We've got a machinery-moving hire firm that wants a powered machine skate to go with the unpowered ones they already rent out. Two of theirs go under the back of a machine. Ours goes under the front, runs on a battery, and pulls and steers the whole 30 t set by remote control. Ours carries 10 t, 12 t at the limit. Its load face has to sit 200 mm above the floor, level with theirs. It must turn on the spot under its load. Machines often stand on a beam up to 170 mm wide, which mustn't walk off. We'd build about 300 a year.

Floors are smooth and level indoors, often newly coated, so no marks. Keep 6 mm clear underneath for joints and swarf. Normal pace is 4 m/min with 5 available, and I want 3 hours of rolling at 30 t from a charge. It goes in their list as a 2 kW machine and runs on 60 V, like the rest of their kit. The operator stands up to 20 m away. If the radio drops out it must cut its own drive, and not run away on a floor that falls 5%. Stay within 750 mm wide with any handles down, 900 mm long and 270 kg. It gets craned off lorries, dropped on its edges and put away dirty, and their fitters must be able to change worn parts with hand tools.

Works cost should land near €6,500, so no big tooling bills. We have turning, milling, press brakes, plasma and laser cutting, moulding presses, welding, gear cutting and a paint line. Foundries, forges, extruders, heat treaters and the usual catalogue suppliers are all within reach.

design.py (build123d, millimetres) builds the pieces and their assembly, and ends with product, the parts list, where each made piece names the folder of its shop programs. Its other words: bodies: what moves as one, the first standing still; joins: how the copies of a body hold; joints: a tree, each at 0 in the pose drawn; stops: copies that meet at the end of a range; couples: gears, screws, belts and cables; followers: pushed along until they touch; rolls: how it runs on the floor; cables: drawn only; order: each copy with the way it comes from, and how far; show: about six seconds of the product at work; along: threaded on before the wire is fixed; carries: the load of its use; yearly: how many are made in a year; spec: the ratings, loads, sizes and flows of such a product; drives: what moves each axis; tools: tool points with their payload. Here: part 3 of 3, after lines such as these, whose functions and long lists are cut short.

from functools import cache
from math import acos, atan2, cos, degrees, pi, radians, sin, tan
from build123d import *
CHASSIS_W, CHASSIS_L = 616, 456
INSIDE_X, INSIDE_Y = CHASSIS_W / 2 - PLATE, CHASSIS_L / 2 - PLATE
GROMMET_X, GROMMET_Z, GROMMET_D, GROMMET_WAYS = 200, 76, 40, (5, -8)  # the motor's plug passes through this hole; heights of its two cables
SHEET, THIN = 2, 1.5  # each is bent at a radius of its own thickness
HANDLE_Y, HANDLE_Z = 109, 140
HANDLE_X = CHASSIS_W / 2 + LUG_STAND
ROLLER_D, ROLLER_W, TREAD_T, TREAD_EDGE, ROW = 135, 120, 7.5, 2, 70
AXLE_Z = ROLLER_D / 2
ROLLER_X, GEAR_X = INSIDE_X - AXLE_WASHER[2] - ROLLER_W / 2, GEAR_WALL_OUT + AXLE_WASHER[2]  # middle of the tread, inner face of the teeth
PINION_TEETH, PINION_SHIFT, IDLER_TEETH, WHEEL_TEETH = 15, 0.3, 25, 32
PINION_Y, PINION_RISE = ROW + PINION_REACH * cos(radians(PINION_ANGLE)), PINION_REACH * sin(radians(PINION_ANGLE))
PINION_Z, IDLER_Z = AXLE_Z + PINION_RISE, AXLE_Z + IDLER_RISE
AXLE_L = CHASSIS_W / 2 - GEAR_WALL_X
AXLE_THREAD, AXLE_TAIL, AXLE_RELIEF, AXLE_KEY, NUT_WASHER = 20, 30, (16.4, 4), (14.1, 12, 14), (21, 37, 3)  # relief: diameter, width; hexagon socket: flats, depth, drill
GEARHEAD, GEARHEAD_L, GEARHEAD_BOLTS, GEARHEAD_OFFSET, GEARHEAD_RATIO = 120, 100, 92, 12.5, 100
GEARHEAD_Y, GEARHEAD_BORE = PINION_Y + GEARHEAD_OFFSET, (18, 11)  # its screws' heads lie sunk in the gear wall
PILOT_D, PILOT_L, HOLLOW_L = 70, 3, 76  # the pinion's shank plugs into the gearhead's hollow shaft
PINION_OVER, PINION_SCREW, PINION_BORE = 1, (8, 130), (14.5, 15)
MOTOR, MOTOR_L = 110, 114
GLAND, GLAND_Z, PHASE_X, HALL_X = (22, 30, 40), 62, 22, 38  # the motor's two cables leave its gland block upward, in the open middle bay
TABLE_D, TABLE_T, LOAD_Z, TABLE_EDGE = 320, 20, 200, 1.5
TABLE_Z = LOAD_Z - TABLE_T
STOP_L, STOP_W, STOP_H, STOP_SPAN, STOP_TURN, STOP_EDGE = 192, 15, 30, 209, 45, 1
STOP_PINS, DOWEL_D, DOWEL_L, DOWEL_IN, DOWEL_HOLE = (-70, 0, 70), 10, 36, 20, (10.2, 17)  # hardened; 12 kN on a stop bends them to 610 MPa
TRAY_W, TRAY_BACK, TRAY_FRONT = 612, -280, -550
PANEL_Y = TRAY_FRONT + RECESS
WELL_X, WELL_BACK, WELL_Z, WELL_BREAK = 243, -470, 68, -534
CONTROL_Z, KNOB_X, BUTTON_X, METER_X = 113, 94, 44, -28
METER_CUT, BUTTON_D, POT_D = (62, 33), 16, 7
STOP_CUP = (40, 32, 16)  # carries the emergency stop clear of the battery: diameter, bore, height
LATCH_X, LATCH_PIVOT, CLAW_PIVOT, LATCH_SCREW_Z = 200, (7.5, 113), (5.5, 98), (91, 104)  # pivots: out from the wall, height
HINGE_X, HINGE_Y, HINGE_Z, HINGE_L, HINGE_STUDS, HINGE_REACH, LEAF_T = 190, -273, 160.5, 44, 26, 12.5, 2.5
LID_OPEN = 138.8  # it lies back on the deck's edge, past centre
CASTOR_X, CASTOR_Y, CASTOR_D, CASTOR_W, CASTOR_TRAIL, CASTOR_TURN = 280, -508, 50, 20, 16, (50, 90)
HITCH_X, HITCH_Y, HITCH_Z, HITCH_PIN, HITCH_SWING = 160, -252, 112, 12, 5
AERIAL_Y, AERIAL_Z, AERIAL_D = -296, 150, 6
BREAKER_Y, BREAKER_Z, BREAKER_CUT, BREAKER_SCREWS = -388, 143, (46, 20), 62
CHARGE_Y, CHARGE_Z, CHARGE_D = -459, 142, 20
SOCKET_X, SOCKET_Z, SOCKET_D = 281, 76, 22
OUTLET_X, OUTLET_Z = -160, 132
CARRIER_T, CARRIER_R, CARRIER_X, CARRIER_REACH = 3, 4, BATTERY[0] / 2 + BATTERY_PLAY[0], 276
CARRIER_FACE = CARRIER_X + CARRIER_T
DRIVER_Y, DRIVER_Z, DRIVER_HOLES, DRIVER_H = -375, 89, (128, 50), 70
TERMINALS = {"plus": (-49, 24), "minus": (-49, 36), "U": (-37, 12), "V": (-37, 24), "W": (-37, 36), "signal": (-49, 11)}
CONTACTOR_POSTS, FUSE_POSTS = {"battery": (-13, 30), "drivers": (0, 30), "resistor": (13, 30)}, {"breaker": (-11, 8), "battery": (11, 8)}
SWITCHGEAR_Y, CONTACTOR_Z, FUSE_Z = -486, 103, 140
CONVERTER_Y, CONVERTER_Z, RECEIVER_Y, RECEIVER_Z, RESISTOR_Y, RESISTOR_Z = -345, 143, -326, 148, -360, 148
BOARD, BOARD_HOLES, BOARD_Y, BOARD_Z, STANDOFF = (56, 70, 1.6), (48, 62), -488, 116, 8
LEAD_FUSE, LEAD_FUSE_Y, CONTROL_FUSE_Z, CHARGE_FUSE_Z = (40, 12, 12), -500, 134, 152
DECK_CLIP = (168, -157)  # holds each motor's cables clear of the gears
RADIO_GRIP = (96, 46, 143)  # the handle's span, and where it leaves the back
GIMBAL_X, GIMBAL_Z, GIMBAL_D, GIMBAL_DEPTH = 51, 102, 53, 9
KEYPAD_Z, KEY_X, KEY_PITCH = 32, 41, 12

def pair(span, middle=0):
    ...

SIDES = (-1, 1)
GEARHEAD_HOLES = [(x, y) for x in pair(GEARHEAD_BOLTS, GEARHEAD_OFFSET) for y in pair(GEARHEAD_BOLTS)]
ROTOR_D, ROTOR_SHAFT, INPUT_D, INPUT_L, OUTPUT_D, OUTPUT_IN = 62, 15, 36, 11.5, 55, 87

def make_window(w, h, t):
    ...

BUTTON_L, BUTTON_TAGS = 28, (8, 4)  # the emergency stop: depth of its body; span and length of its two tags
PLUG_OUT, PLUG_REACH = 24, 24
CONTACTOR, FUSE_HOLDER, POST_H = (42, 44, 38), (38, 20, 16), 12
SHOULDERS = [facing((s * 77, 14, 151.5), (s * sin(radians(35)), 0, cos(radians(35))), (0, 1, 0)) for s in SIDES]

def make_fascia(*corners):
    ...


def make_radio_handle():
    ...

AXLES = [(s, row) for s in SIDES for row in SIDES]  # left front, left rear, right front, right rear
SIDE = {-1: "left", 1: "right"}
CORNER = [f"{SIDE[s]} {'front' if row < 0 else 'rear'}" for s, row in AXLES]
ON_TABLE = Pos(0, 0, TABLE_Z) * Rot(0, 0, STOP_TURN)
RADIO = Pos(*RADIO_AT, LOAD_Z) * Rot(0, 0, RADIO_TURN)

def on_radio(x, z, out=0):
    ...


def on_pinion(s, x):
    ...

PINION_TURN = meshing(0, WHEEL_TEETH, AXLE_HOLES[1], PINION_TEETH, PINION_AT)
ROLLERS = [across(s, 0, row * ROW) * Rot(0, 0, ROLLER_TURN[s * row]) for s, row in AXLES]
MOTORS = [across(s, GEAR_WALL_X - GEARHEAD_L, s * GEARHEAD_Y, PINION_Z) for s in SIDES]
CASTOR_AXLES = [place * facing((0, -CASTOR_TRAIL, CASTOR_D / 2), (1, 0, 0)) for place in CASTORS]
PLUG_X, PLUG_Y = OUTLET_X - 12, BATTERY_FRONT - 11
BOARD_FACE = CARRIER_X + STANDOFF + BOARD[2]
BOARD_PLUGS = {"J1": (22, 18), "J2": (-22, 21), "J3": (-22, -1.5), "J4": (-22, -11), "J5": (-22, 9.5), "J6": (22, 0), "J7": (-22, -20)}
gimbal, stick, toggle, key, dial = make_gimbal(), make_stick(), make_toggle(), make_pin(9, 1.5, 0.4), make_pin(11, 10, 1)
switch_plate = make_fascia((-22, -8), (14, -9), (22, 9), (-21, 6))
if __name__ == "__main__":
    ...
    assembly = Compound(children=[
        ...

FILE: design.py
        RADIO * Pos(0, *RADIO_GRIP[1:]) * make_radio_handle(),  # Transmitter handle-1
        *[on_radio(s * GIMBAL_X, GIMBAL_Z) * gimbal for s in SIDES],  # Gimbal
        *[on_radio(s * GIMBAL_X, GIMBAL_Z) * stick for s in SIDES],  # Stick
        on_radio(0, KEYPAD_Z) * make_fascia((-50, 20), (-50, -12), (-44, -19), (44, -19), (50, -12), (50, 20)),  # Keypad-1
        on_radio(0, KEYPAD_Z, 1) * make_window(64, 34, 0.6),  # Screen-1
        *[on_radio(s * KEY_X, KEYPAD_Z + k * KEY_PITCH, 1) * key for s in SIDES for k in (-1, 0, 1)],  # Menu key
        *[on_radio(s * 68, 141, 1) * key for s in SIDES],  # Shoulder key
        on_radio(0, 111) * make_fascia((-17, 21), (-17, -10), (-9, -20), (9, -20), (17, -10), (17, 21)),  # Centre plate-1
        on_radio(0, 85) * make_fascia((-6, -2.5), (6, -2.5), (6, 2.5), (-6, 2.5)),  # Power key-1
        *[on_radio(s * 53, 143, 0.5) * Rot(0, 90 + s * 90, 0) * Pos(0, 0, -0.5) * switch_plate for s in SIDES],  # Switch plate
        *[on_radio(s * 10.5, 143) * dial for s in SIDES],  # Dial
        *[place * toggle for place in [on_radio(s * 55, 143, 1) for s in SIDES] + [RADIO * seat for seat in SHOULDERS]],  # Toggle
    ])


# ================================================================ the product
def copies(name, first, last=None):
    """The names of the copies 1 to first, or first to last."""
    return [f"{name}-{n}" for n in (range(first, last + 1) if last else range(1, first + 1))]


def each(number, *names):
    return [f"{name}-{number}" for name in names]


def thread(male, d, pitch, start, end, x=0, y=0):
    return {"male": male, "d": d, "pitch": pitch, "from": [x, y, start], "to": [x, y, end]}


def made(material, finish, *names):
    return {name: {"folder": name.lower().replace(" ", "_"), "material": material, "finish": finish} for name in names}


def standard(code, *names, **more):
    return {name: {"bought": code, **more} for name in names}


def unit(code, parts):
    """The parts of one bought unit, each with its finish, material, grams and any threads."""
    return {name: {"bought": code, "finish": finish, "material": material, "grams": grams, **({"threads": threads} if threads else {})}
            for name, (finish, material, grams, *threads) in parts.items()}


def put(names, way=None, travel=30, **more):
    step = {"put": [names] if isinstance(names, str) else names, **more}
    return {**step, "from": list(way), "travel": travel} if way else step


def group(name, *steps):
    return {"group": name, "steps": list(steps)}


def hinge(name, on, at, axis, **more):
    return {"name": name, "type": "hinge", "on": on, "moves": name, "at": list(at), "axis": list(axis), **more}


def mesh(follows, drive, ratio, follower, driver, **more):
    return {"follows": follows, "drive": drive, "ratio": ratio, "between": [follower, driver], **more}


def cable(d, colour, *points):
    """points: a place and the way the cable runs there, in the box unless a body is named first."""
    return {"d": d, "finish": f"{colour} rubber", "through": [[p[0] if len(p) == 3 else "box", list(p[-2]), list(p[-1])] for p in points]}


TOP, BOTTOM, FRONT, BACK, LEFT, RIGHT = (0, 0, 1), (0, 0, -1), (0, -1, 0), (0, 1, 0), (-1, 0, 0), (1, 0, 0)
OUT = {-1: LEFT, 1: RIGHT}
RED, STAINLESS = "#c8102e paint", "stainless steel 304"
FRAME_STEEL = "structural steel S355"
NUMBER = {-1: 1, 1: 2}
RADIO_PARTS = {"Transmitter": (1, "white plastic", 330), "Transmitter handle": (1, "chrome", 15), "Gimbal": (2, "black plastic", 25), "Stick": (2, "chrome", 3),
               "Keypad": (1, "#2f5560 plastic", 5), "Screen": (1, "#56665a plastic", 10), "Menu key": (6, "#7fd0e8 plastic", 0.2),
               "Shoulder key": (2, "#7fd0e8 plastic", 0.2), "Centre plate": (1, "#5c6268 plastic", 2), "Power key": (1, "black plastic", 0.2),
               "Switch plate": (2, "#6c6e76 plastic", 1), "Dial": (2, "black plastic", 1), "Toggle": (4, "chrome", 2)}
RADIO_COPIES = [copy for name, (count, finish, grams) in RADIO_PARTS.items() for copy in copies(name, count)]

pieces = {
    **made(FRAME_STEEL, RED, "Deck", "Front wall", "Rear wall", "Side plate", "Rib", "Gear wall", "Pivot boss", "Hitch lug", "Handle", "Handle lug"),
    **made(FRAME_STEEL, "black paint", "Turntable"),
    **made("mild steel S235", "#77798a paint", "Load stop"),
    **made("phosphor bronze", "bronze", "Pivot bush"),
    **made("acetal (POM)", "black plastic", "Backing ring"),
    **made("steel C45", "blackened steel", "Roller core", "Pivot pin", "Retainer"),
    **made("steel C45", "zinc steel", "Hitch pin"),
    **made("alloy steel 42CrMo4", "blackened steel", "Axle", "Idler pin"),
    **made("case-hardening steel 16MnCr5", "steel", "Roller gear", "Pinion", "Idler"),
    **made("TPU", "#e0451c plastic", "Roller tread"),
    **made(STAINLESS, "brushed stainless steel", "Side cover", "Gear guard", "Tray", "Front panel", "Left well", "Right well", "Well cheek", "Box lug", "Battery stop", "Stop cup", "Lid", "Battery strap"),
    **made("aluminium 5052-H32", "aluminium", "Left carrier", "Right carrier"),
    **made("foam", "black plastic", "Battery pad"),
    **made("FR4", "green plastic", "Mixer board"),
    **standard("ISO4762 M10x25", "Gearhead screw"), **standard("ISO4762 M8x130", "Pinion screw"),
    **standard("ISO10642 M6x16", "Pivot screw"), **standard("ISO10642 M8x20", "Retainer screw"),
    **standard("ISO7380 M5x8", "Carrier screw", "Strap screw", finish="stainless steel"),
    **standard("ISO7380 M6x12", "Cover screw", "Guard screw", "Castor screw", finish="stainless steel"),
    **standard("ISO7045 M3x6", "Latch screw", "Breaker screw", "Board screw", finish="stainless steel"), **standard("ISO10642 M3x8", "Keeper screw", finish="stainless steel"),
    **standard("ISO10511 M3", "Keeper nut"), **standard("ISO10511 M4", "Hinge nut", "Carrier nut", "Resistor nut"), **standard("ISO7040 M6", "Castor nut"),
    **standard("ISO7040 M20", "Axle nut"), **standard("ISO7089 M20", "Nut washer"), **standard("DIN6799 9", "E-clip"),
    **standard("CLINCH M5", "Floor nut", "Strap nut"), **standard("STUD M4x10", "Hinge stud"), **standard("STUD M4x12", "Carrier stud", "Resistor stud"), **standard("STANDOFF M3x8", "Standoff"),
    **unit("hardened dowel pin ISO 8734 10 x 36", {"Dowel": ("steel", "steel", 22)}),
    **unit("grease nipple DIN 71412 A M6", {"Grease nipple": ("zinc steel", "steel", 3, thread(True, 6, 1, 0, -5.5))}),
    **unit("parallel key DIN 6885 A 14 x 9 x 80", {"Roller key": ("steel", "steel", 76)}),
    **unit("parallel key DIN 6885 A 10 x 8 x 70", {"Pinion key": ("steel", "steel", 43)}),
    **unit("hardened support washer DIN 988, 35 x 45 x 2.5", {"Axle washer": ("steel", "steel", 12)}),
    **unit("shim rings DIN 988, 35 x 45, in a pack of 0.5 to 3 picked at assembly in steps of 0.1", {"Axle shim": ("steel", "steel", 12)}),
    **unit("hardened support washer DIN 988, 25 x 35 x 2", {"Idler washer": ("steel", "steel", 7)}),
    **unit("sealed spherical roller bearing BS2-2207-2RS, 35 x 72 x 28, 85 kN static", {"Bearing inner ring": ("steel", "steel", 300), "Bearing outer ring": ("steel", "steel", 220)}),
    **unit("sealed double-row cylindrical roller bearing NNF 5005, 25 x 47 x 30, 65 kN static", {"Idler inner ring": ("steel", "steel", 130), "Idler outer ring": ("steel", "steel", 100)}),
    **unit("needle roller bearing NK 38/20, 38 x 48 x 20", {"Needle bearing": ("steel", "steel", 80)}),
    **unit("needle thrust bearing AXK 140180, 140 x 180 x 5", {"Thrust needles": ("steel", "steel", 220)}),
    **unit("hardened thrust washer AS 140180", {"Thrust washer": ("steel", "steel", 79)}),
    **unit("brushless gear motor 60 V 1000 W 3000 rpm with Hall sensors and gearbox 100:1, frame 120, hollow shaft, 300 N m, 600 peak", {
        "Gearhead": ("#3a3d42 paint", "aluminium", 3700, *[thread(False, 10, 1.5, 0, -20, x, y) for x, y in GEARHEAD_HOLES]),
        "Gearhead shaft": ("steel", "steel", 1600, thread(False, PINION_SCREW[0], 1.25, -HOLLOW_L, -OUTPUT_IN)),
        "Gearhead input": ("steel", "steel", 75), "Motor": ("black paint", "aluminium", 4300), "Rotor": ("steel", "steel", 1600)}),
    **unit("split rubber cable grommet 40 x 12, for cables of 10 and 5", {"Grommet": ("black rubber", "rubber", 14)}),
    **unit("swivel plate castor 50 x 20, 68 high, 40 kg", {"Castor plate": ("zinc steel", "steel", 70), "Castor fork": ("zinc steel", "steel", 70),
                                                          "Castor hub": ("black plastic", "PA6", 18), "Castor tyre": ("#ff5a14 plastic", "PVC", 26)}),
    **unit("stainless spring toggle latch with keeper", {
        "Latch base": ("stainless steel", STAINLESS, 14, *[thread(False, 3, 0.5, 0, 4, 0, z) for z in LATCH_SCREW_Z]),
        "Latch lever": ("stainless steel", STAINLESS, 20), "Latch claw": ("stainless steel", STAINLESS, 7)}),
    **unit("stainless keeper for a toggle latch", {"Keeper": ("stainless steel", STAINLESS, 6)}),
    **unit("stainless torque hinge 44 x 37, 2 N m", {"Hinge base": ("stainless steel", STAINLESS, 24), "Hinge leaf": ("stainless steel", STAINLESS, 20)}),
    **unit("snap-in battery charge meter 12 to 84 V, 5 mA", {"Charge meter": ("black plastic", "ABS", 20), "Meter window": ("#5d7078 plastic", "PC", 2)}),
    **unit("latching mushroom-head emergency stop 16 mm, direct-opening contact 24 V 2 A, with yellow ring", {
        "Emergency stop": ("#f2c200 plastic", "PA6", 20, thread(True, BUTTON_D, 1, 0, -11)), "Stop head": ("#c8102e plastic", "PA6", 12)}),
    **unit("panel nut M16 x 1", {"Button nut": ("nickel", "brass", 3, thread(False, BUTTON_D, 1, 0, 3))}),
    **unit("potentiometer 10 k, 16 mm, knurled shaft 6", {"Potentiometer": ("zinc steel", "steel", 7, thread(True, POT_D, 0.75, -SHEET, 3.5))}),
    **unit("panel nut M7 x 0.75", {"Potentiometer nut": ("nickel", "brass", 1, thread(False, POT_D, 0.75, 0, 2))}),
    **unit("push-on knob 21 x 11 with cap", {"Knob": ("black plastic", "ABS", 3), "Knob cap": ("aluminium", "aluminium", 1)}),
    **unit("right-angle stub aerial 2.4 GHz 50 ohm, bulkhead mount", {"Aerial elbow": ("nickel", "brass", 7, thread(True, AERIAL_D, 0.75, 0, -9)), "Aerial": ("black plastic", "TPE", 3)}),
    **unit("panel nut M6 x 0.75", {"Aerial nut": ("nickel", "brass", 0.4, thread(False, AERIAL_D, 0.75, 0, 2))}),
    **unit("panel-mount DC circuit breaker 125 V 63 A", {"Breaker": ("white plastic", "PA6", 130, *[thread(False, 3, 0.5, -SHEET, -SHEET - 7, x) for x in pair(BREAKER_SCREWS)]),
                                                         "Breaker lever": ("#1f5fc0 plastic", "PA6", 2)}),

    **unit("two-pole charging socket M20 with shrouded contacts, 250 V 20 A, with cap", {"Charge socket": ("nickel", "zinc", 12, thread(True, CHARGE_D, 1, 0, -10)), "Charge cap": ("black plastic", "PVC", 3)}),
    **unit("panel nut M20 x 1", {"Charge nut": ("nickel", "brass", 2, thread(False, CHARGE_D, 1, 0, 3))}),
    **unit("keyed panel socket M22, 3 x 40 A and 5 signal pins", {"Motor socket": ("black plastic", "PA6-GF30", 22, thread(True, SOCKET_D, 1, 0, -12), thread(True, SOCKET_D, 1, 2, 10))}),
    **unit("panel nut M22 x 1", {"Socket nut": ("nickel", "brass", 6, thread(False, SOCKET_D, 1, 0, 4))}),
    **unit("keyed right-angle plug M22 with coupling ring, 3 x 40 A and 5 signal pins", {"Motor plug": ("black plastic", "PA6-GF30", 40, thread(False, SOCKET_D, 1, 3, 10))}),
    **unit("brushless motor driver 60 V 25 A, 40 A peak, with fused 40 A input, Hall inputs and electric braking", {"Motor driver": ("black anodised aluminium", "aluminium", 420)}),
    **unit("DC changeover contactor 80 V 100 A, coil 12 V 4 W", {"Contactor": ("dark grey plastic", "PBT-GF30", 260)}),
    **unit("aluminium-clad braking resistor 0.5 ohm 50 W", {"Braking resistor": ("aluminium", "aluminium", 30)}),
    **unit("bolt-down fuse 80 V 80 A in its holder", {"Fuse": ("black plastic", "PBT-GF30", 40)}),
    **unit("in-line fuse 125 V DC 2 A in its stick-on holder", {"Control fuse": ("black plastic", "PA6", 8)}),
    **unit("in-line fuse 125 V DC 15 A in its stick-on holder", {"Charge fuse": ("black plastic", "PA6", 8)}),
    **unit("stick-on latching cable clip 29 x 16", {"Cable clip": ("black plastic", "PA6", 2)}),
    **unit("radio receiver 2.4 GHz 5 V 50 mA, serial output with failsafe", {"Receiver": ("black plastic", "ABS", 10)}),
    **unit("potted DC converter 60 V to 12 V 1.5 A, fused input", {"Converter": ("black plastic", "ABS", 40)}),
    **unit("lithium battery pack 60 V 60 Ah with BMS protection and thermistor, 480 x 230 x 130, long edges R10, two webbing handles", {"Battery": ("#24508f plastic", "steel", 37000)}),
    **unit("keyed battery plug 90 A with charging pins", {"Battery plug": ("yellow plastic", "PA6", 15)}),
    **unit("two-stick radio transmitter 2.4 GHz with its own cells", {name: (finish, "ABS", grams) for name, (count, finish, grams) in RADIO_PARTS.items()}),
}

bodies = {"chassis": ["Deck-1"],
          "turntable": ["Turntable-1", "Pivot pin-1", "Grease nipple-1", "Retainer-1", "Thrust washer-2", "Thrust needles-1", *copies("Pivot screw", 6), *copies("Retainer screw", 2), *RADIO_COPIES],
          "lid": ["Lid-1", *copies("Hinge leaf", 2), *copies("Hinge stud", 5, 8), *copies("Hinge nut", 5, 8), *copies("Keeper", 2), *copies("Keeper screw", 4), *copies("Keeper nut", 4)],
          "box": [copy for name, count in {
              "Tray": 1, "Front panel": 1, "Left well": 1, "Right well": 1, "Well cheek": 2, "Box lug": 2, "Battery stop": 2, "Castor plate": 2, "Castor screw": 8, "Castor nut": 8, "Hinge base": 2,
              "Hinge stud": 4, "Hinge nut": 4, "Latch base": 2, "Latch screw": 4, "Charge meter": 1, "Meter window": 1, "Stop cup": 1, "Emergency stop": 1, "Stop head": 1, "Button nut": 1, "Potentiometer": 2,
              "Potentiometer nut": 2, "Knob": 2, "Knob cap": 2, "Aerial elbow": 1, "Aerial": 1, "Aerial nut": 1, "Breaker": 1, "Breaker lever": 1, "Breaker screw": 2,
              "Charge socket": 1, "Charge cap": 1, "Charge nut": 1, "Motor socket": 2, "Socket nut": 2, "Motor plug": 2, "Left carrier": 1, "Right carrier": 1, "Floor nut": 4,
              "Carrier screw": 4, "Carrier stud": 14, "Carrier nut": 14, "Motor driver": 2, "Contactor": 1, "Fuse": 1, "Control fuse": 1, "Charge fuse": 1, "Cable clip": 4, "Receiver": 1, "Converter": 1, "Standoff": 4,
              "Mixer board": 1, "Board screw": 4, "Battery": 1, "Battery plug": 1, "Battery strap": 1, "Battery pad": 1, "Strap nut": 4, "Strap screw": 4,
              "Braking resistor": 1, "Resistor stud": 2, "Resistor nut": 2}.items()
                  for copy in copies(name, count)]}
joints = [hinge("turntable", "chassis", (0, 0, TABLE_Z), TOP),
          hinge("box", "chassis", (0, HITCH_Y, HITCH_Z), LEFT, range=[0, HITCH_SWING]),  # it also droops as far, to a stop, in a dip or when craned; a level floor ends it at 0
          hinge("lid", "box", (0, HINGE_Y, HINGE_Z), LEFT, range=[0, LID_OPEN], holds_by=["Hinge base-1", "Hinge leaf-1"], after={"left latch": 100, "right latch": 100})]
couples, followers, drives = [], [], []
# The chassis and the handle lugs are MAG fillet welds; the box is TIG welded.
# The frame's fillets have a leg of 8. The gear walls are welded to the end walls on the gear side only, which leaves the gearheads their seat; their gear-side seam to the deck
# skips 60 over each idler. Each pair of hitch lugs is welded on its outer faces only, clear of the box lug.
# The teeth and the pinion's needles are packed with grease under the side covers; the other bearings of the drive are sealed for life.
# Foam, receiver, fuse holders and clips come with adhesive backs. Clinch nuts and studs are the hardened kind for stainless sheet.
joins = [*[[copy, "Deck-1", "weld"] for copy in ("Front wall-1", "Rear wall-1", "Pivot boss-1", *copies("Rib", 2), *copies("Gear wall", 2))],
         *[[plate, wall, "weld"] for plate in copies("Side plate", 2) for wall in ("Front wall-1", "Rear wall-1")],
         *[[wall, copy, "weld"] for wall in copies("Gear wall", 2) for copy in ("Front wall-1", "Rear wall-1", *copies("Rib", 2))],
         *[[lug, "Front wall-1", "weld"] for lug in copies("Hitch lug", 4)],
         *[[copy, "Tray-1", "weld"] for copy in ("Front panel-1", "Left well-1", "Right well-1", *[c for name in ("Well cheek", "Box lug", "Battery stop") for c in copies(name, 2)])],
         ["Pivot bush-1", "Pivot boss-1", "press"], ["Transmitter-1", "Turntable-1", "rests"], ["Charge meter-1", "Front panel-1", "snap"], ["Stop cup-1", "Front panel-1", "weld"],
         ["Battery plug-1", "Battery-1", "press"], ["Battery pad-1", "Battery strap-1", "glue"], ["Receiver-1", "Tray-1", "glue"],
         ["Control fuse-1", "Tray-1", "glue"], ["Charge fuse-1", "Tray-1", "glue"], *[[clip, "Front panel-1", "glue"] for clip in copies("Cable clip", 4)],
         *[[clip, "Deck-1", "glue"] for clip in copies("Cable clip", 5, 6)],
         *[[copy, "Tray-1", "press"] for copy in (*copies("Floor nut", 4), *copies("Hinge stud", 4), *copies("Resistor stud", 2))], *[[copy, "Lid-1", "press"] for copy in copies("Hinge stud", 5, 8)],
         *[[copy, "Left carrier-1", "press"] for copy in (*copies("Carrier stud", 8), *copies("Strap nut", 2))],
         *[[copy, "Right carrier-1", "press"] for copy in (*copies("Carrier stud", 9, 14), *copies("Strap nut", 3, 4), *copies("Standoff", 4))]]

for n, ((s, row), corner) in enumerate(zip(AXLES, CORNER), 1):
    bodies[f"{corner} roller"] = [*each(n, "Roller core", "Roller tread", "Roller key", "Roller gear", "Bearing outer ring"), f"Bearing outer ring-{n + 4}"]
    bodies[f"{corner} handle"] = each(n, "Handle")
    joints += [hinge(f"{corner} roller", "chassis", (s * ROLLER_X, row * ROW, AXLE_Z), RIGHT),
               hinge(f"{corner} handle", "chassis", (s * HANDLE_X, row * HANDLE_Y, HANDLE_Z), (0, -s, 0), range=[0, 180], slack=True, holds_by="hand")]
    joins += [[*each(n, "Roller tread", "Roller core"), "overmould"], [*each(n, "Roller gear", "Roller core"), "press"],
              [*each(n, "Bearing outer ring", "Roller gear"), "press"], [f"Bearing outer ring-{n + 4}", f"Roller core-{n}", "press"],
              *[[lug, f"Side plate-{NUMBER[s]}", "weld"] for lug in copies("Handle lug", 2 * n - 1, 2 * n)]]

NEAR, FAR = ({s: AXLES.index((s, way * s)) + 1 for s in SIDES} for way in (1, -1))  # each side's roller beside the pinion, and the one beyond the idler
for s, n in NUMBER.items():
    side, near, far, castor = SIDE[s], f"{CORNER[NEAR[s] - 1]} roller", f"{CORNER[FAR[s] - 1]} roller", CASTOR_AXLES[n - 1]
    dowels = copies("Dowel", 3 * n - 2, 3 * n)
    bodies |= {f"{side} pinion": [*each(n, "Pinion", "Pinion screw", "Gearhead shaft"), *copies("Pinion key", 2 * n - 1, 2 * n)],
               f"{side} rotor": each(n, "Rotor", "Gearhead input"), f"{side} idler": each(n, "Idler", "Idler outer ring"),
               f"{side} castor": each(n, "Castor fork"), f"{side} castor wheel": each(n, "Castor hub", "Castor tyre"),
               f"{side} latch": each(n, "Latch lever"), f"{side} claw": each(n, "Latch claw"), f"{side} stop": [f"Load stop-{n}", *dowels]}
    joints += [hinge(f"{side} pinion", "chassis", (s * GEAR_X, s * PINION_Y, PINION_Z), RIGHT), hinge(f"{side} rotor", "chassis", MOTORS[n - 1].position, RIGHT),
               hinge(f"{side} idler", "chassis", (s * GEAR_X, 0, IDLER_Z), RIGHT),
               hinge(f"{side} castor", "box", (s * CASTOR_X, CASTOR_Y, WELL_Z), TOP),
               hinge(f"{side} castor wheel", f"{side} castor", castor.position, castor.z_axis.direction),
               hinge(f"{side} latch", "box", (s * LATCH_X, TRAY_FRONT - LATCH_PIVOT[0], LATCH_PIVOT[1]), LEFT, range=[0, 100], holds_by=each(n, "Latch claw", "Keeper")),
               hinge(f"{side} claw", f"{side} latch", (s * LATCH_X, TRAY_FRONT - CLAW_PIVOT[0], CLAW_PIVOT[1]), RIGHT, range=[0, 150]),
               {"name": f"{side} stop", "type": "slide", "on": "turntable", "moves": f"{side} stop", "at": list((ON_TABLE * Pos(0, s * STOP_SPAN / 2, TABLE_T)).position),
                "axis": list(TOP), "range": [0, DOWEL_L - DOWEL_IN + 2], "loose": True}]
    followers += [{"joint": f"{side} claw", "between": [*each(n, "Latch claw", "Keeper"), *copies("Keeper screw", 2 * n - 1, 2 * n), "Front panel-1", "Lid-1"], "toward": -1}]
    couples += [mesh(f"{side} pinion", near, -WHEEL_TEETH / PINION_TEETH, f"Pinion-{n}", f"Roller gear-{NEAR[s]}"),
                mesh(f"{side} idler", near, -WHEEL_TEETH / IDLER_TEETH, f"Idler-{n}", f"Roller gear-{NEAR[s]}"),
                mesh(far, f"{side} idler", -IDLER_TEETH / WHEEL_TEETH, f"Roller gear-{FAR[s]}", f"Idler-{n}"),
                mesh(f"{side} rotor", f"{side} pinion", GEARHEAD_RATIO, f"Gearhead input-{n}", f"Gearhead shaft-{n}", unit=True)]
    # 3.2 N m at 21 A and 3000 rpm, through 213:1 at 85% (gearbox 90, teeth 95): 580 N m and 6 m/min a side. The driver's 40 A give the peak.
    drives += [{"joint": near, "by": each(n, "Motor", "Rotor"), "rated": 580, "peak": 1100, "speed": 84, "brake": False}]
    joins += [[*each(n, "Knob", "Potentiometer"), "press"], *[[dowel, f"Load stop-{n}", "press"] for dowel in dowels],
              [*each(n, "Idler outer ring", "Idler"), "press"], [*each(n, "Needle bearing", "Gear wall"), "press"],
              *[[f"{side.title()} well-1", copy, "weld"] for copy in (f"Well cheek-{n}", "Front panel-1")], [f"Grommet-{n}", "Front wall-1", "press"],
              [*each(n, "Gearhead input", "Rotor"), "press"]]

# ---------------------------------------------------------------- order of assembly
def spindle_steps(s, name, nut):
    """The spindle goes in from outside, with the handles swung up; its washer and nut come up the open middle bay."""
    path = [[-s * (AXLE_TAIL + 1), 0, 0], [0, 0, -140]]
    return [put(name, OUT[s], AXLE_L + AXLE_TAIL + 5), put(f"Nut washer-{nut}", path=path), put(f"Axle nut-{nut}", path=[[-s * (AXLE_TAIL - 2), 0, 0], path[1]])]


def roller_steps(n, out_of_mesh):
    """A roller is built up on the press, and comes into the frame from below with its shims, which are picked for its bay and laid on with grease."""
    s = AXLES[n - 1][0]
    return [group(f"gear {n}", put(f"Roller gear-{n}"), put(f"Roller key-{n}", ROLLERS[n - 1].x_axis.direction)),
            group(f"roller {n}", put(f"Roller core-{n}"), put(f"Roller tread-{n}", in_place="poured"), put(f"@gear {n}", OUT[-s], 100),
                  put(each(n, "Bearing inner ring", "Bearing outer ring"), OUT[-s], 40), put(each(n + 4, "Bearing inner ring", "Bearing outer ring"), OUT[s], 40), put(f"Axle shim-{n}", OUT[s])),
            put(f"@roller {n}", path=[out_of_mesh, [0, 0, -140]]), put(f"Axle washer-{n}", BOTTOM, 90), *spindle_steps(s, f"Axle-{n}", n)]


order = [put("Deck-1"), put("Pivot boss-1", BOTTOM), put(copies("Rib", 2), BOTTOM, 160), put(copies("Gear wall", 2), BOTTOM, 160),
         put("Front wall-1", FRONT), put("Rear wall-1", BACK), put(copies("Hitch lug", 4), FRONT)]
for s, n in NUMBER.items():
    order += [*[group(f"handle {k}", put(f"Handle-{k}"), *[put(lug, along=f"Handle-{k}") for lug in copies("Handle lug", 2 * k - 1, 2 * k)]) for k in (2 * n - 1, 2 * n)],
              group(f"side {n}", put(f"Side plate-{n}"), put(f"@handle {2 * n - 1}", OUT[s]), put(f"@handle {2 * n}", OUT[s])), put(f"@side {n}", OUT[s])]
order += [put("Pivot bush-1", TOP), put("Backing ring-1", TOP), put("Thrust washer-1", TOP), put("Thrust needles-1", TOP), put("Thrust washer-2", TOP),
          group("table", put("Turntable-1"), put("Pivot pin-1", BOTTOM), put(copies("Pivot screw", 6), BOTTOM), put("Grease nipple-1", TOP)), put("@table", TOP, 50),
          put("Retainer-1", BOTTOM, 160), put(copies("Retainer screw", 2), BOTTOM, 160)]
for s, n in NUMBER.items():  # the needle bearing rides in on the pinion, and is pressed home through a slotted shim
    keyed = (on_pinion(s, 0) * Rot(0, 0, PINION_TURN)).x_axis.direction
    order += [put(each(n, "Gearhead", "Gearhead shaft", "Gearhead input", "Motor", "Rotor"), path=[[-s * (PILOT_L + 0.5), 0, 0], [0, 0, -160]]),
              put(copies("Gearhead screw", 4 * n - 3, 4 * n), path=[[s * 40, 0, 0], [0, 0, -140]]),
              group(f"pinion {n}", put(f"Pinion-{n}"), put(f"Needle bearing-{n}", OUT[-s], 100), put(f"Pinion key-{2 * n - 1}", keyed), put(f"Pinion key-{2 * n}", -keyed),
                    put(f"Pinion screw-{n}", OUT[s], 150)),
              put(f"@pinion {n}", path=[[s * 110, 0, 0], [0, 0, -110]])]
for s, n in NUMBER.items():
    order += [*roller_steps(NEAR[s], [0, -s * 10, -1.4]),
              group(f"idler {n}", put(f"Idler-{n}"), put(each(n, "Idler inner ring", "Idler outer ring"), OUT[-s], 40), put(f"Idler washer-{n}", OUT[-s])),
              put(f"@idler {n}", path=[[0, -s * 11, 4], [0, -s * 30, 0], [0, 0, -160]]), *spindle_steps(s, f"Idler pin-{n}", n + 4),
              *roller_steps(FAR[s], [0, -s * 10, -7])]
order += [
    put(copies("Grommet", 2), FRONT), *[put(f"Cable clip-{n + 4}", path=[[s * 30, 0, 0], [0, 0, 30]]) for s, n in NUMBER.items()],
    put(copies("Gear guard", 2), BOTTOM, 100), put(copies("Guard screw", 8), BOTTOM),
    put(copies("Side cover", 2), TOP), put(copies("Cover screw", 4), TOP),
    group("left electrics", put("Left carrier-1"), put(copies("Carrier stud", 8), RIGHT), put(copies("Strap nut", 2), BOTTOM, 10),
          put(["Motor driver-1", "Contactor-1", "Fuse-1"], LEFT, 50), put(copies("Carrier nut", 8), LEFT, 50)),
    group("right electrics", put("Right carrier-1"), put([*copies("Carrier stud", 9, 14), *copies("Standoff", 4)], LEFT), put(copies("Strap nut", 3, 4), BOTTOM, 10),
          put(["Motor driver-2", "Converter-1", "Mixer board-1"], RIGHT, 50), put([*copies("Carrier nut", 9, 14), *copies("Board screw", 4)], RIGHT, 50)),
    group("strap", put("Battery strap-1"), put("Battery pad-1", BOTTOM)),
    group("lid", put("Lid-1"), put(copies("Hinge stud", 5, 8), FRONT, 15), put(copies("Keeper", 2), FRONT), put(copies("Keeper screw", 4), FRONT), put(copies("Keeper nut", 4), BACK, 15)),
    group("box", put("Tray-1"), put(copies("Battery stop", 2), TOP, 150), put(copies("Well cheek", 2), FRONT, 90), put(["Left well-1", "Right well-1"], FRONT, 90),
          put("Front panel-1", FRONT), put("Stop cup-1", FRONT), put(copies("Box lug", 2), BOTTOM, 110), put(copies("Floor nut", 4), BOTTOM), put(copies("Hinge stud", 4), FRONT, 15),
          *[put(each(n, "Castor plate", "Castor fork", "Castor hub", "Castor tyre"), BOTTOM, 80) for n in (1, 2)],
          put([f"Castor nut-{n}" for n in (1, 3, 5, 7)], FRONT, 40), put("Castor nut-2", LEFT), put("Castor nut-8", RIGHT), put(["Castor nut-4", "Castor nut-6"], BOTTOM, 70),
          put(copies("Castor screw", 8), TOP, 130),
          *[put(each(n, "Latch base", "Latch lever", "Latch claw"), FRONT) for n in (1, 2)], put(copies("Latch screw", 4), BACK, 15),
          put(["Charge meter-1", "Meter window-1"], FRONT), put(["Emergency stop-1", "Stop head-1"], FRONT, 40), put("Button nut-1", BACK, 40), put(copies("Potentiometer", 2), BACK),
          put(copies("Potentiometer nut", 2), FRONT), *[put(each(n, "Knob", "Knob cap"), FRONT) for n in (1, 2)],
          put(["Aerial elbow-1", "Aerial-1"], LEFT), put("Aerial nut-1", RIGHT), put(["Charge socket-1", "Charge cap-1"], LEFT), put("Charge nut-1", RIGHT),
          put(["Breaker-1", "Breaker lever-1"], RIGHT), put(copies("Breaker screw", 2), LEFT), put(copies("Motor socket", 2), BACK), put(copies("Socket nut", 2), FRONT),
          put(copies("Resistor stud", 2), RIGHT), put("Braking resistor-1", LEFT), put(copies("Resistor nut", 2), LEFT), put("Receiver-1", RIGHT),
          put("@left electrics", path=[[80, 0, 0], [0, 0, 150]]), put("@right electrics", path=[[-80, 0, 0], [0, 0, 150]]), put(copies("Carrier screw", 4), TOP, 140),
          put(["Control fuse-1", "Charge fuse-1"], path=[[6, 0, 0], [0, 0, 60]]), put(copies("Cable clip", 4), BACK),
          put("Battery-1", TOP, 150), put("Battery plug-1", path=[[-12, 0, 0], [0, 0, 70]]), put("@strap", TOP), put(copies("Strap screw", 4), TOP),
          put("@lid", TOP, 70, aside={claw: [0, -12, 0] for claw in copies("Latch claw", 2)}),
          *[put(each(n, "Hinge base", "Hinge leaf"), BACK) for n in (1, 2)], put(copies("Hinge nut", 8), BACK)),
    put("@box", TOP, 150), put("Hitch pin-1", RIGHT, 45), put("Hitch pin-2", LEFT, 45), put(copies("E-clip", 2), TOP, 80), put(copies("Motor plug", 2), path=[[0, 9, 0], [0, 0, -90]]),
    *[step for n in (1, 2) for step in (group(f"stop {n}", put(f"Load stop-{n}"), put(copies("Dowel", 3 * n - 2, 3 * n), BOTTOM)), put(f"@stop {n}", TOP))],
    put(RADIO_COPIES, TOP, 60)]

# ---------------------------------------------------------------- electrics
# 60 V, 42 A (80 A peak): battery > plug > 80 A fuse > 63 A breaker > contactor > each driver, 21 A (40 A peak), with its own 40 A fuse. Plus and minus are 10 mm2 throughout,
# and each driver has its own minus lead from the plug. Both poles are insulated from box and chassis.
# 60 V, 0.2 A: breaker > 2 A fuse > charge meter and converter. Charging, 67 V 12 A: socket > 15 A fuse > battery plug > the pack's own protection,
# and back by a minus lead of its own from the plug to the socket; both leads are 4 mm2.
# 12 V, 0.5 A: converter > emergency stop > mixer board J1; the board switches the contactor's coil (0.33 A) at J7.
# 5 V, 0.1 A: the board's regulator > controller, receiver (J2) and both speed knobs (J3, J4).
# Each motor: three phases of 4 mm2 and five Hall wires from its driver, through one keyed plug; the driver takes speed, direction and enable from J5 or J6.
# Stop: the emergency stop, the breaker, a lost radio link or a dead pack drops the contactor. That cuts both drivers from the battery, and its rest contact puts the
# braking resistor across them. The motors then brake through the drivers' diodes: on a slope of 5%, 30 t creep at under 1 m/min. There is no holding brake.
# Breaker and sockets go into the tray with their leads on; these are landed from above once the carriers are in.
BREAKER_END, PLUG_END, CHARGE_END = BREAKER_Y - 39, PLUG_X - 20, 15 - TRAY_W / 2
LEAD_X, (LEAD_OUT_Y, LEAD_IN_Y) = SHEET + LEAD_FUSE[2] / 2 - TRAY_W / 2, pair(LEAD_FUSE[0], LEAD_FUSE_Y)
LANE_Y, PLUS_Z, MINUS_Z, GAP_Y = -528, 86, 77.5, TRAY_BACK + PLUG_OUT - 1  # cables cross the box between battery and panel
OVER_Z, TAG_Y = 161, PANEL_Y - STOP_CUP[2] + BUTTON_L + 2  # the left driver's leads pass over the breaker
CONVERTER_END = CONVERTER_Y - 19


def terminal(s, name, dx=0):
    """A lead comes down onto a driver's terminal."""
    along, out = TERMINALS[name]
    return ((s * (CARRIER_FACE + out + dx), DRIVER_Y + s * along, DRIVER_Z + DRIVER_H / 2 + 3), BOTTOM)


def post(place, z, dy=0, dz=0):
    """The top of a post of contactor or fuse holder, or with dy and dz a point on its side."""
    return (-CARRIER_FACE - place[1], SWITCHGEAR_Y - place[0] + dy, z + POST_H + dz)


def contactor_post(name, *side):
    return post(CONTACTOR_POSTS[name], CONTACTOR_Z + CONTACTOR[1] / 2, *side)


def fuse_post(name, *side):
    return post(FUSE_POSTS[name], FUSE_Z + FUSE_HOLDER[1] / 2, *side)


def from_board(plug):
    """A cable leaves its plug, and turns round the carrier's nose into the lane."""
    y, z = BOARD_Y + BOARD_PLUGS[plug][0], BOARD_Z + BOARD_PLUGS[plug][1]
    return [((BOARD_FACE + 1, y, z), RIGHT), ((BOARD_FACE + 8, y, z), RIGHT), ((BOARD_FACE + 18, y - 10, z), FRONT), ((BOARD_FACE + 8, y - 20, z), LEFT), ((CARRIER_X - 10, y - 20, z), LEFT)]


cables = [
    cable(7, "red", ((PLUG_END, PLUG_Y, 138), LEFT), ((-237, LANE_Y - 1, 151), (-1, 0, 0.3)), (fuse_post("battery", -5, -5), BACK)),
    cable(7, "red", (fuse_post("breaker", 5, -5), BACK), ((-266, BREAKER_END, 147), BACK)),
    cable(7, "red", ((-280, BREAKER_END, 137), FRONT), (contactor_post("battery", 5, -5), FRONT)),
    cable(7, "red", (contactor_post("drivers", 2), TOP), ((-280.5, -460, OVER_Z), BACK), ((-280.5, -351, OVER_Z), BACK), terminal(-1, "plus")),
    cable(7, "red", (contactor_post("drivers", -2), TOP), ((-272, -508, 154), FRONT), ((-270, LANE_Y, 130), BOTTOM), ((-270, LANE_Y, 110), BOTTOM), ((-246, LANE_Y, PLUS_Z), RIGHT),
          ((0, LANE_Y, PLUS_Z), RIGHT), ((261, LANE_Y, PLUS_Z), RIGHT), ((284, -503, 92), (0, 1, 0.4)), ((282, -474, 126), (0, 1, 2)), ((273, -447, 151), BACK), terminal(1, "plus")),
    cable(7, "black", ((PLUG_END, PLUG_Y, 130), LEFT), ((-260, -538, 132), LEFT), ((-286, -512, 150), (0, 1, 0.6)), ((-288, -476, OVER_Z), BACK), ((-288, -351, OVER_Z), BACK),
          terminal(-1, "minus")),
    cable(7, "black", ((PLUG_END, PLUG_Y, 123), LEFT), ((-215, -522, 100), BOTTOM), ((-192, -526, MINUS_Z), RIGHT), ((0, -526, MINUS_Z), RIGHT), ((264, -526, MINUS_Z), RIGHT),
          ((294, -497, 86), (0, 1, 0.5)), ((293, -473, 124), (0, 1, 2)), ((285, -447, 151), BACK), terminal(1, "minus")),
    cable(4, "red", (contactor_post("resistor", -5, -7), FRONT), ((-280, -522, 112), BOTTOM), ((-262, -535, 94), RIGHT), ((-200, -530, 90), RIGHT), ((-135, -522, 83), RIGHT), ((135, -522, 83), RIGHT),
          ((240, -534, 95), RIGHT), ((276, -534, 97), RIGHT), ((300, -508, 110), BACK), ((300, -470, 132), (0, 1, 0.5)), ((294, -410, RESISTOR_Z), BACK), ((291, RESISTOR_Y - 20, RESISTOR_Z + 4), BACK)),
    cable(4, "black", ((291, RESISTOR_Y - 20, RESISTOR_Z - 4), FRONT), ((289, -410, 142), FRONT), terminal(1, "minus", 3)),
    cable(4, "red", ((CHARGE_END, CHARGE_Y, CHARGE_Z + 3), (1, -2, 1)), ((LEAD_X + 3, LEAD_IN_Y, CHARGE_FUSE_Z), (-1, -1, 0))),
    cable(4, "red", ((LEAD_X, LEAD_OUT_Y, CHARGE_FUSE_Z), FRONT), ((-281, -539, 145), RIGHT), ((-258, -539, 142), RIGHT), ((PLUG_END, PLUG_Y - 4, OUTLET_Z + 2), RIGHT)),
    cable(4, "black", ((CHARGE_END, CHARGE_Y, CHARGE_Z - 3), (1, -3, 0)), ((-286, -504, 132), FRONT), ((-266, -535, 126), RIGHT), ((-228, -533, 124), RIGHT),
          ((PLUG_END, PLUG_Y - 4, OUTLET_Z - 6), RIGHT)),
    cable(2, "red", ((-294, BREAKER_END, 133), FRONT), ((LEAD_X, CHARGE_Y, 125), FRONT), ((LEAD_X, LEAD_IN_Y, CONTROL_FUSE_Z), FRONT)),
    cable(2, "red", ((LEAD_X, LEAD_OUT_Y, CONTROL_FUSE_Z), FRONT), ((-283, -544, 126), RIGHT), ((-235, -544, 112), RIGHT), ((-170, -534, 98), (1, 0.3, -0.2)), ((-125, -524, 92), RIGHT),
          ((METER_X - 30, -526, 89), RIGHT), ((METER_X - 20, -526, CONTROL_Z - 16.4), TOP)),
    cable(3, "grey", ((METER_X + 20, -526, CONTROL_Z + 16.4), TOP), ((12, -522, 148), RIGHT), ((125, -522, 149), RIGHT), ((238, -524, 159), RIGHT), ((251, -510, 160), BACK), ((251, -440, 153), BACK),
          ((CARRIER_FACE + 6, CONVERTER_END, CONVERTER_Z + 8), BACK)),
    cable(2, "black", ((CARRIER_FACE + 16, CONVERTER_END, CONVERTER_Z + 2), FRONT), ((276, -414, 146), FRONT), terminal(1, "minus", -3)),
    cable(2, "red", ((CARRIER_FACE + 12, CONVERTER_END, CONVERTER_Z + 8), FRONT), ((256, -440, 156), FRONT), ((255, -510, 160), FRONT), ((238, -527, 156), LEFT), ((125, -522, 145), LEFT),
          ((70, TAG_Y, 140), LEFT), ((BUTTON_X - BUTTON_TAGS[0] / 2, TAG_Y, CONTROL_Z + 1.4), BOTTOM)),
    cable(2, "red", ((BUTTON_X + BUTTON_TAGS[0] / 2, TAG_Y, CONTROL_Z + 1.4), TOP), ((76, TAG_Y, 132), RIGHT), ((125, TAG_Y, 132), RIGHT), ((250, -530, 144), RIGHT), ((272, -505, 144), BACK),
          ((270, -476, 139), BACK), ((BOARD_FACE + 8, BOARD_Y + 21, BOARD_Z + 18), LEFT), ((BOARD_FACE + 1, BOARD_Y + 21, BOARD_Z + 18), LEFT)),
    cable(2, "black", ((CARRIER_FACE + 12, CONVERTER_END, CONVERTER_Z + 3), FRONT), ((255, -420, 148), FRONT), ((266, -456, 138), FRONT), ((BOARD_FACE + 8, BOARD_Y + 23, BOARD_Z + 18), LEFT),
          ((BOARD_FACE + 1, BOARD_Y + 23, BOARD_Z + 18), LEFT)),
    cable(3, "grey", ((BOARD_FACE + 1, BOARD_Y + 22, BOARD_Z), RIGHT), ((BOARD_FACE + 8, BOARD_Y + 22, BOARD_Z), RIGHT), ((268, -452, 126), (0, 1, 1)), ((261, -436, 139), BACK),
          terminal(1, "signal", 3)),
    cable(3, "grey", *from_board("J4"), ((KNOB_X + 8.5, -529, CONTROL_Z), LEFT)),
    cable(3, "grey", *from_board("J3"), ((120, -529, 134), LEFT), ((-76, -529, 138), LEFT), ((-KNOB_X, -529, CONTROL_Z + 8.5), BOTTOM)),
    cable(3, "grey", *from_board("J5"), ((125, LANE_Y, 142), LEFT), ((-125, -530, 149), LEFT), ((-190, -536, 150), LEFT), ((-243, -526, 128), LEFT), ((-257, -510, 127.5), BACK),
          ((-257, -465, 127.5), BACK), ((-251, -430, 128), BACK), ((-251, -352, 129), BACK), ((-251, -336, 139), BACK), terminal(-1, "signal", -3)),
    cable(3, "grey", *from_board("J2"), ((125, -527, 148), LEFT), ((-125, -525, 150), LEFT), ((-200, -519, 162), LEFT), ((-280, -519, 165), LEFT), ((-299, -500, 164), BACK),
          ((-299, -350, 166), BACK), ((-298, RECEIVER_Y - 10, RECEIVER_Z + 11), BOTTOM)),
    cable(3, "grey", *from_board("J7"), ((125, -530, 92), LEFT), ((-125, -530, 92), LEFT), ((-244, -529, CONTACTOR_Z), LEFT), ((-259, -514, CONTACTOR_Z), BACK),
          ((-259, SWITCHGEAR_Y - CONTACTOR[0] / 2, CONTACTOR_Z), BACK)),
    cable(2, "black", ((-297, AERIAL_Y, AERIAL_Z), RIGHT), ((-285, -304, AERIAL_Z), FRONT), ((-292, RECEIVER_Y + 12, AERIAL_Z), LEFT))]

# From the motor sockets, up behind the drivers: the left one's terminals lie at its rear end, the right one's at its front
for name, d, colour, dx, dz, left, right in (("U", 4, "yellow", -5, 3, 264, 275), ("V", 4, "green", 0, 5, 276, 280), ("W", 4, "blue", 5, 3, 288, 285), ("signal", 3, "grey", -4, -4, 258, 270)):
    start, (end, down) = lambda s: ((s * (SOCKET_X + dx), TRAY_BACK - 14, SOCKET_Z + dz), FRONT), terminal(1, name)
    cables += [cable(d, colour, start(-1), ((-left, -309, 98), TOP), ((-left, -309, 128), TOP), ((-left, (terminal(-1, name)[0][1] - 309) / 2, 142), FRONT), terminal(-1, name)),
               cable(d, colour, start(1), ((right, -309, 98), TOP), ((right, -309, 115), TOP), ((right, -323, 129), FRONT), ((right, -375, 130), FRONT),
                     ((end[0], end[1] + 13, 140 + 4 * (name == "signal")), FRONT), (end, down))]

# In the chassis both motors' cables rise between the front rib and the front motor, cross its top, and leave by the gear walls' windows; the rear motor's come under the ribs
GLAND_Y, UNDER_RIB, OVER_MOTOR = GEARHEAD_Y - (MOTOR + GLAND[0]) / 2, 90, 153
for s in SIDES:
    for d, colour, x, rise, lane, drop, through, z in ((10, "orange", PHASE_X, 60, DECK_CLIP[1] + 7, 202, GROMMET_WAYS[0], SOCKET_Z + 3), (5, "black", HALL_X, 48, DECK_CLIP[1] - 7, 214, GROMMET_WAYS[1], SOCKET_Z - 5.5)):
        rise = rise if s > 0 else x
        way = [((-s * x, s * GLAND_Y, GLAND_Z), TOP), *([((-x, GLAND_Y - 30, UNDER_RIB), FRONT), ((rise, 30 - GLAND_Y, UNDER_RIB), FRONT)] if s > 0 else []),
               ((rise, -GLAND_Y, OVER_MOTOR - 30), TOP), ((rise, -GLAND_Y - 30, OVER_MOTOR), FRONT), ((rise + s * (-GLAND_Y - 30 - lane), lane, OVER_MOTOR), OUT[s]),
               ((s * (DECK_CLIP[0] + 5), lane, OVER_MOTOR), OUT[s]), ((s * drop, -160, 120), BOTTOM), ((s * GROMMET_X, 10 - INSIDE_Y, GROMMET_Z + through), FRONT),
               ((s * GROMMET_X, -CHASSIS_L / 2 - 2, GROMMET_Z + through), FRONT)]
        cables += [cable(d, colour, *[("chassis", *point) for point in way], ((s * 230, GAP_Y, z), OUT[s]), ((s * (SOCKET_X - PLUG_REACH), GAP_Y, z), OUT[s]))]


def castors(heading, travelled):
    """Both castors swung to trail, and their wheels turned by the way travelled."""
    return {name: value for s, turn in zip(SIDES, CASTOR_TURN)
            for name, value in ((f"{SIDE[s]} castor", heading - turn), (f"{SIDE[s]} castor wheel", round(-degrees(2 * travelled / CASTOR_D))))}


product = {
    "name": "Radio-controlled electric machinery skate",
    "yearly": 300,
    "pieces": pieces, "bodies": bodies, "joins": joins, "joints": joints, "couples": couples, "followers": followers, "drives": drives,
    "stops": [{"joint": "box", "at": HITCH_SWING, "between": ["Box lug-1", "Front wall-1"]}, {"joint": "lid", "at": LID_OPEN, "between": ["Lid-1", "Deck-1"]}],
    "rolls": {"along": list(FRONT), "wheels": [[f"{corner} roller", f"Roller tread-{n}"] for n, corner in enumerate(CORNER, 1)]},
    "tools": [{"on": "Turntable-1", "at": [0, 0, LOAD_Z], "payload_kg": 10000}],
    "carries": [{"on": ["Turntable-1"], "newtons": 98100}],
    "cables": cables,
    "order": order,
    "show": [{"move": {"roll": 40, **castors(180, 40)}, "seconds": 1},
             {"move": {"roll": 300, **castors(180, 300)}, "seconds": 2.6, "steady": True},
             {"move": {"turntable": 180}, "seconds": 1.6},
             {"move": {"roll": 260, **castors(0, 340)}, "seconds": 0.8},
             {"move": {"roll": 0, "turntable": 360, **castors(0, 600)}, "seconds": 2.6}],
    # 2000 W is the motors' rating. Rolling 30 t at the advised 4 m/min draws 950 W, which the pack's 3.6 kWh give for over 3 hours.
    "spec": {"size": [681, 810, None], "grams": 235000, "volts": 60, "watts": 2000, "run_hours": 3,
             "loads": [{"on": "Turntable-1", "newtons": 117700, "way": list(BOTTOM)}]},  # 12 t at the limit
}
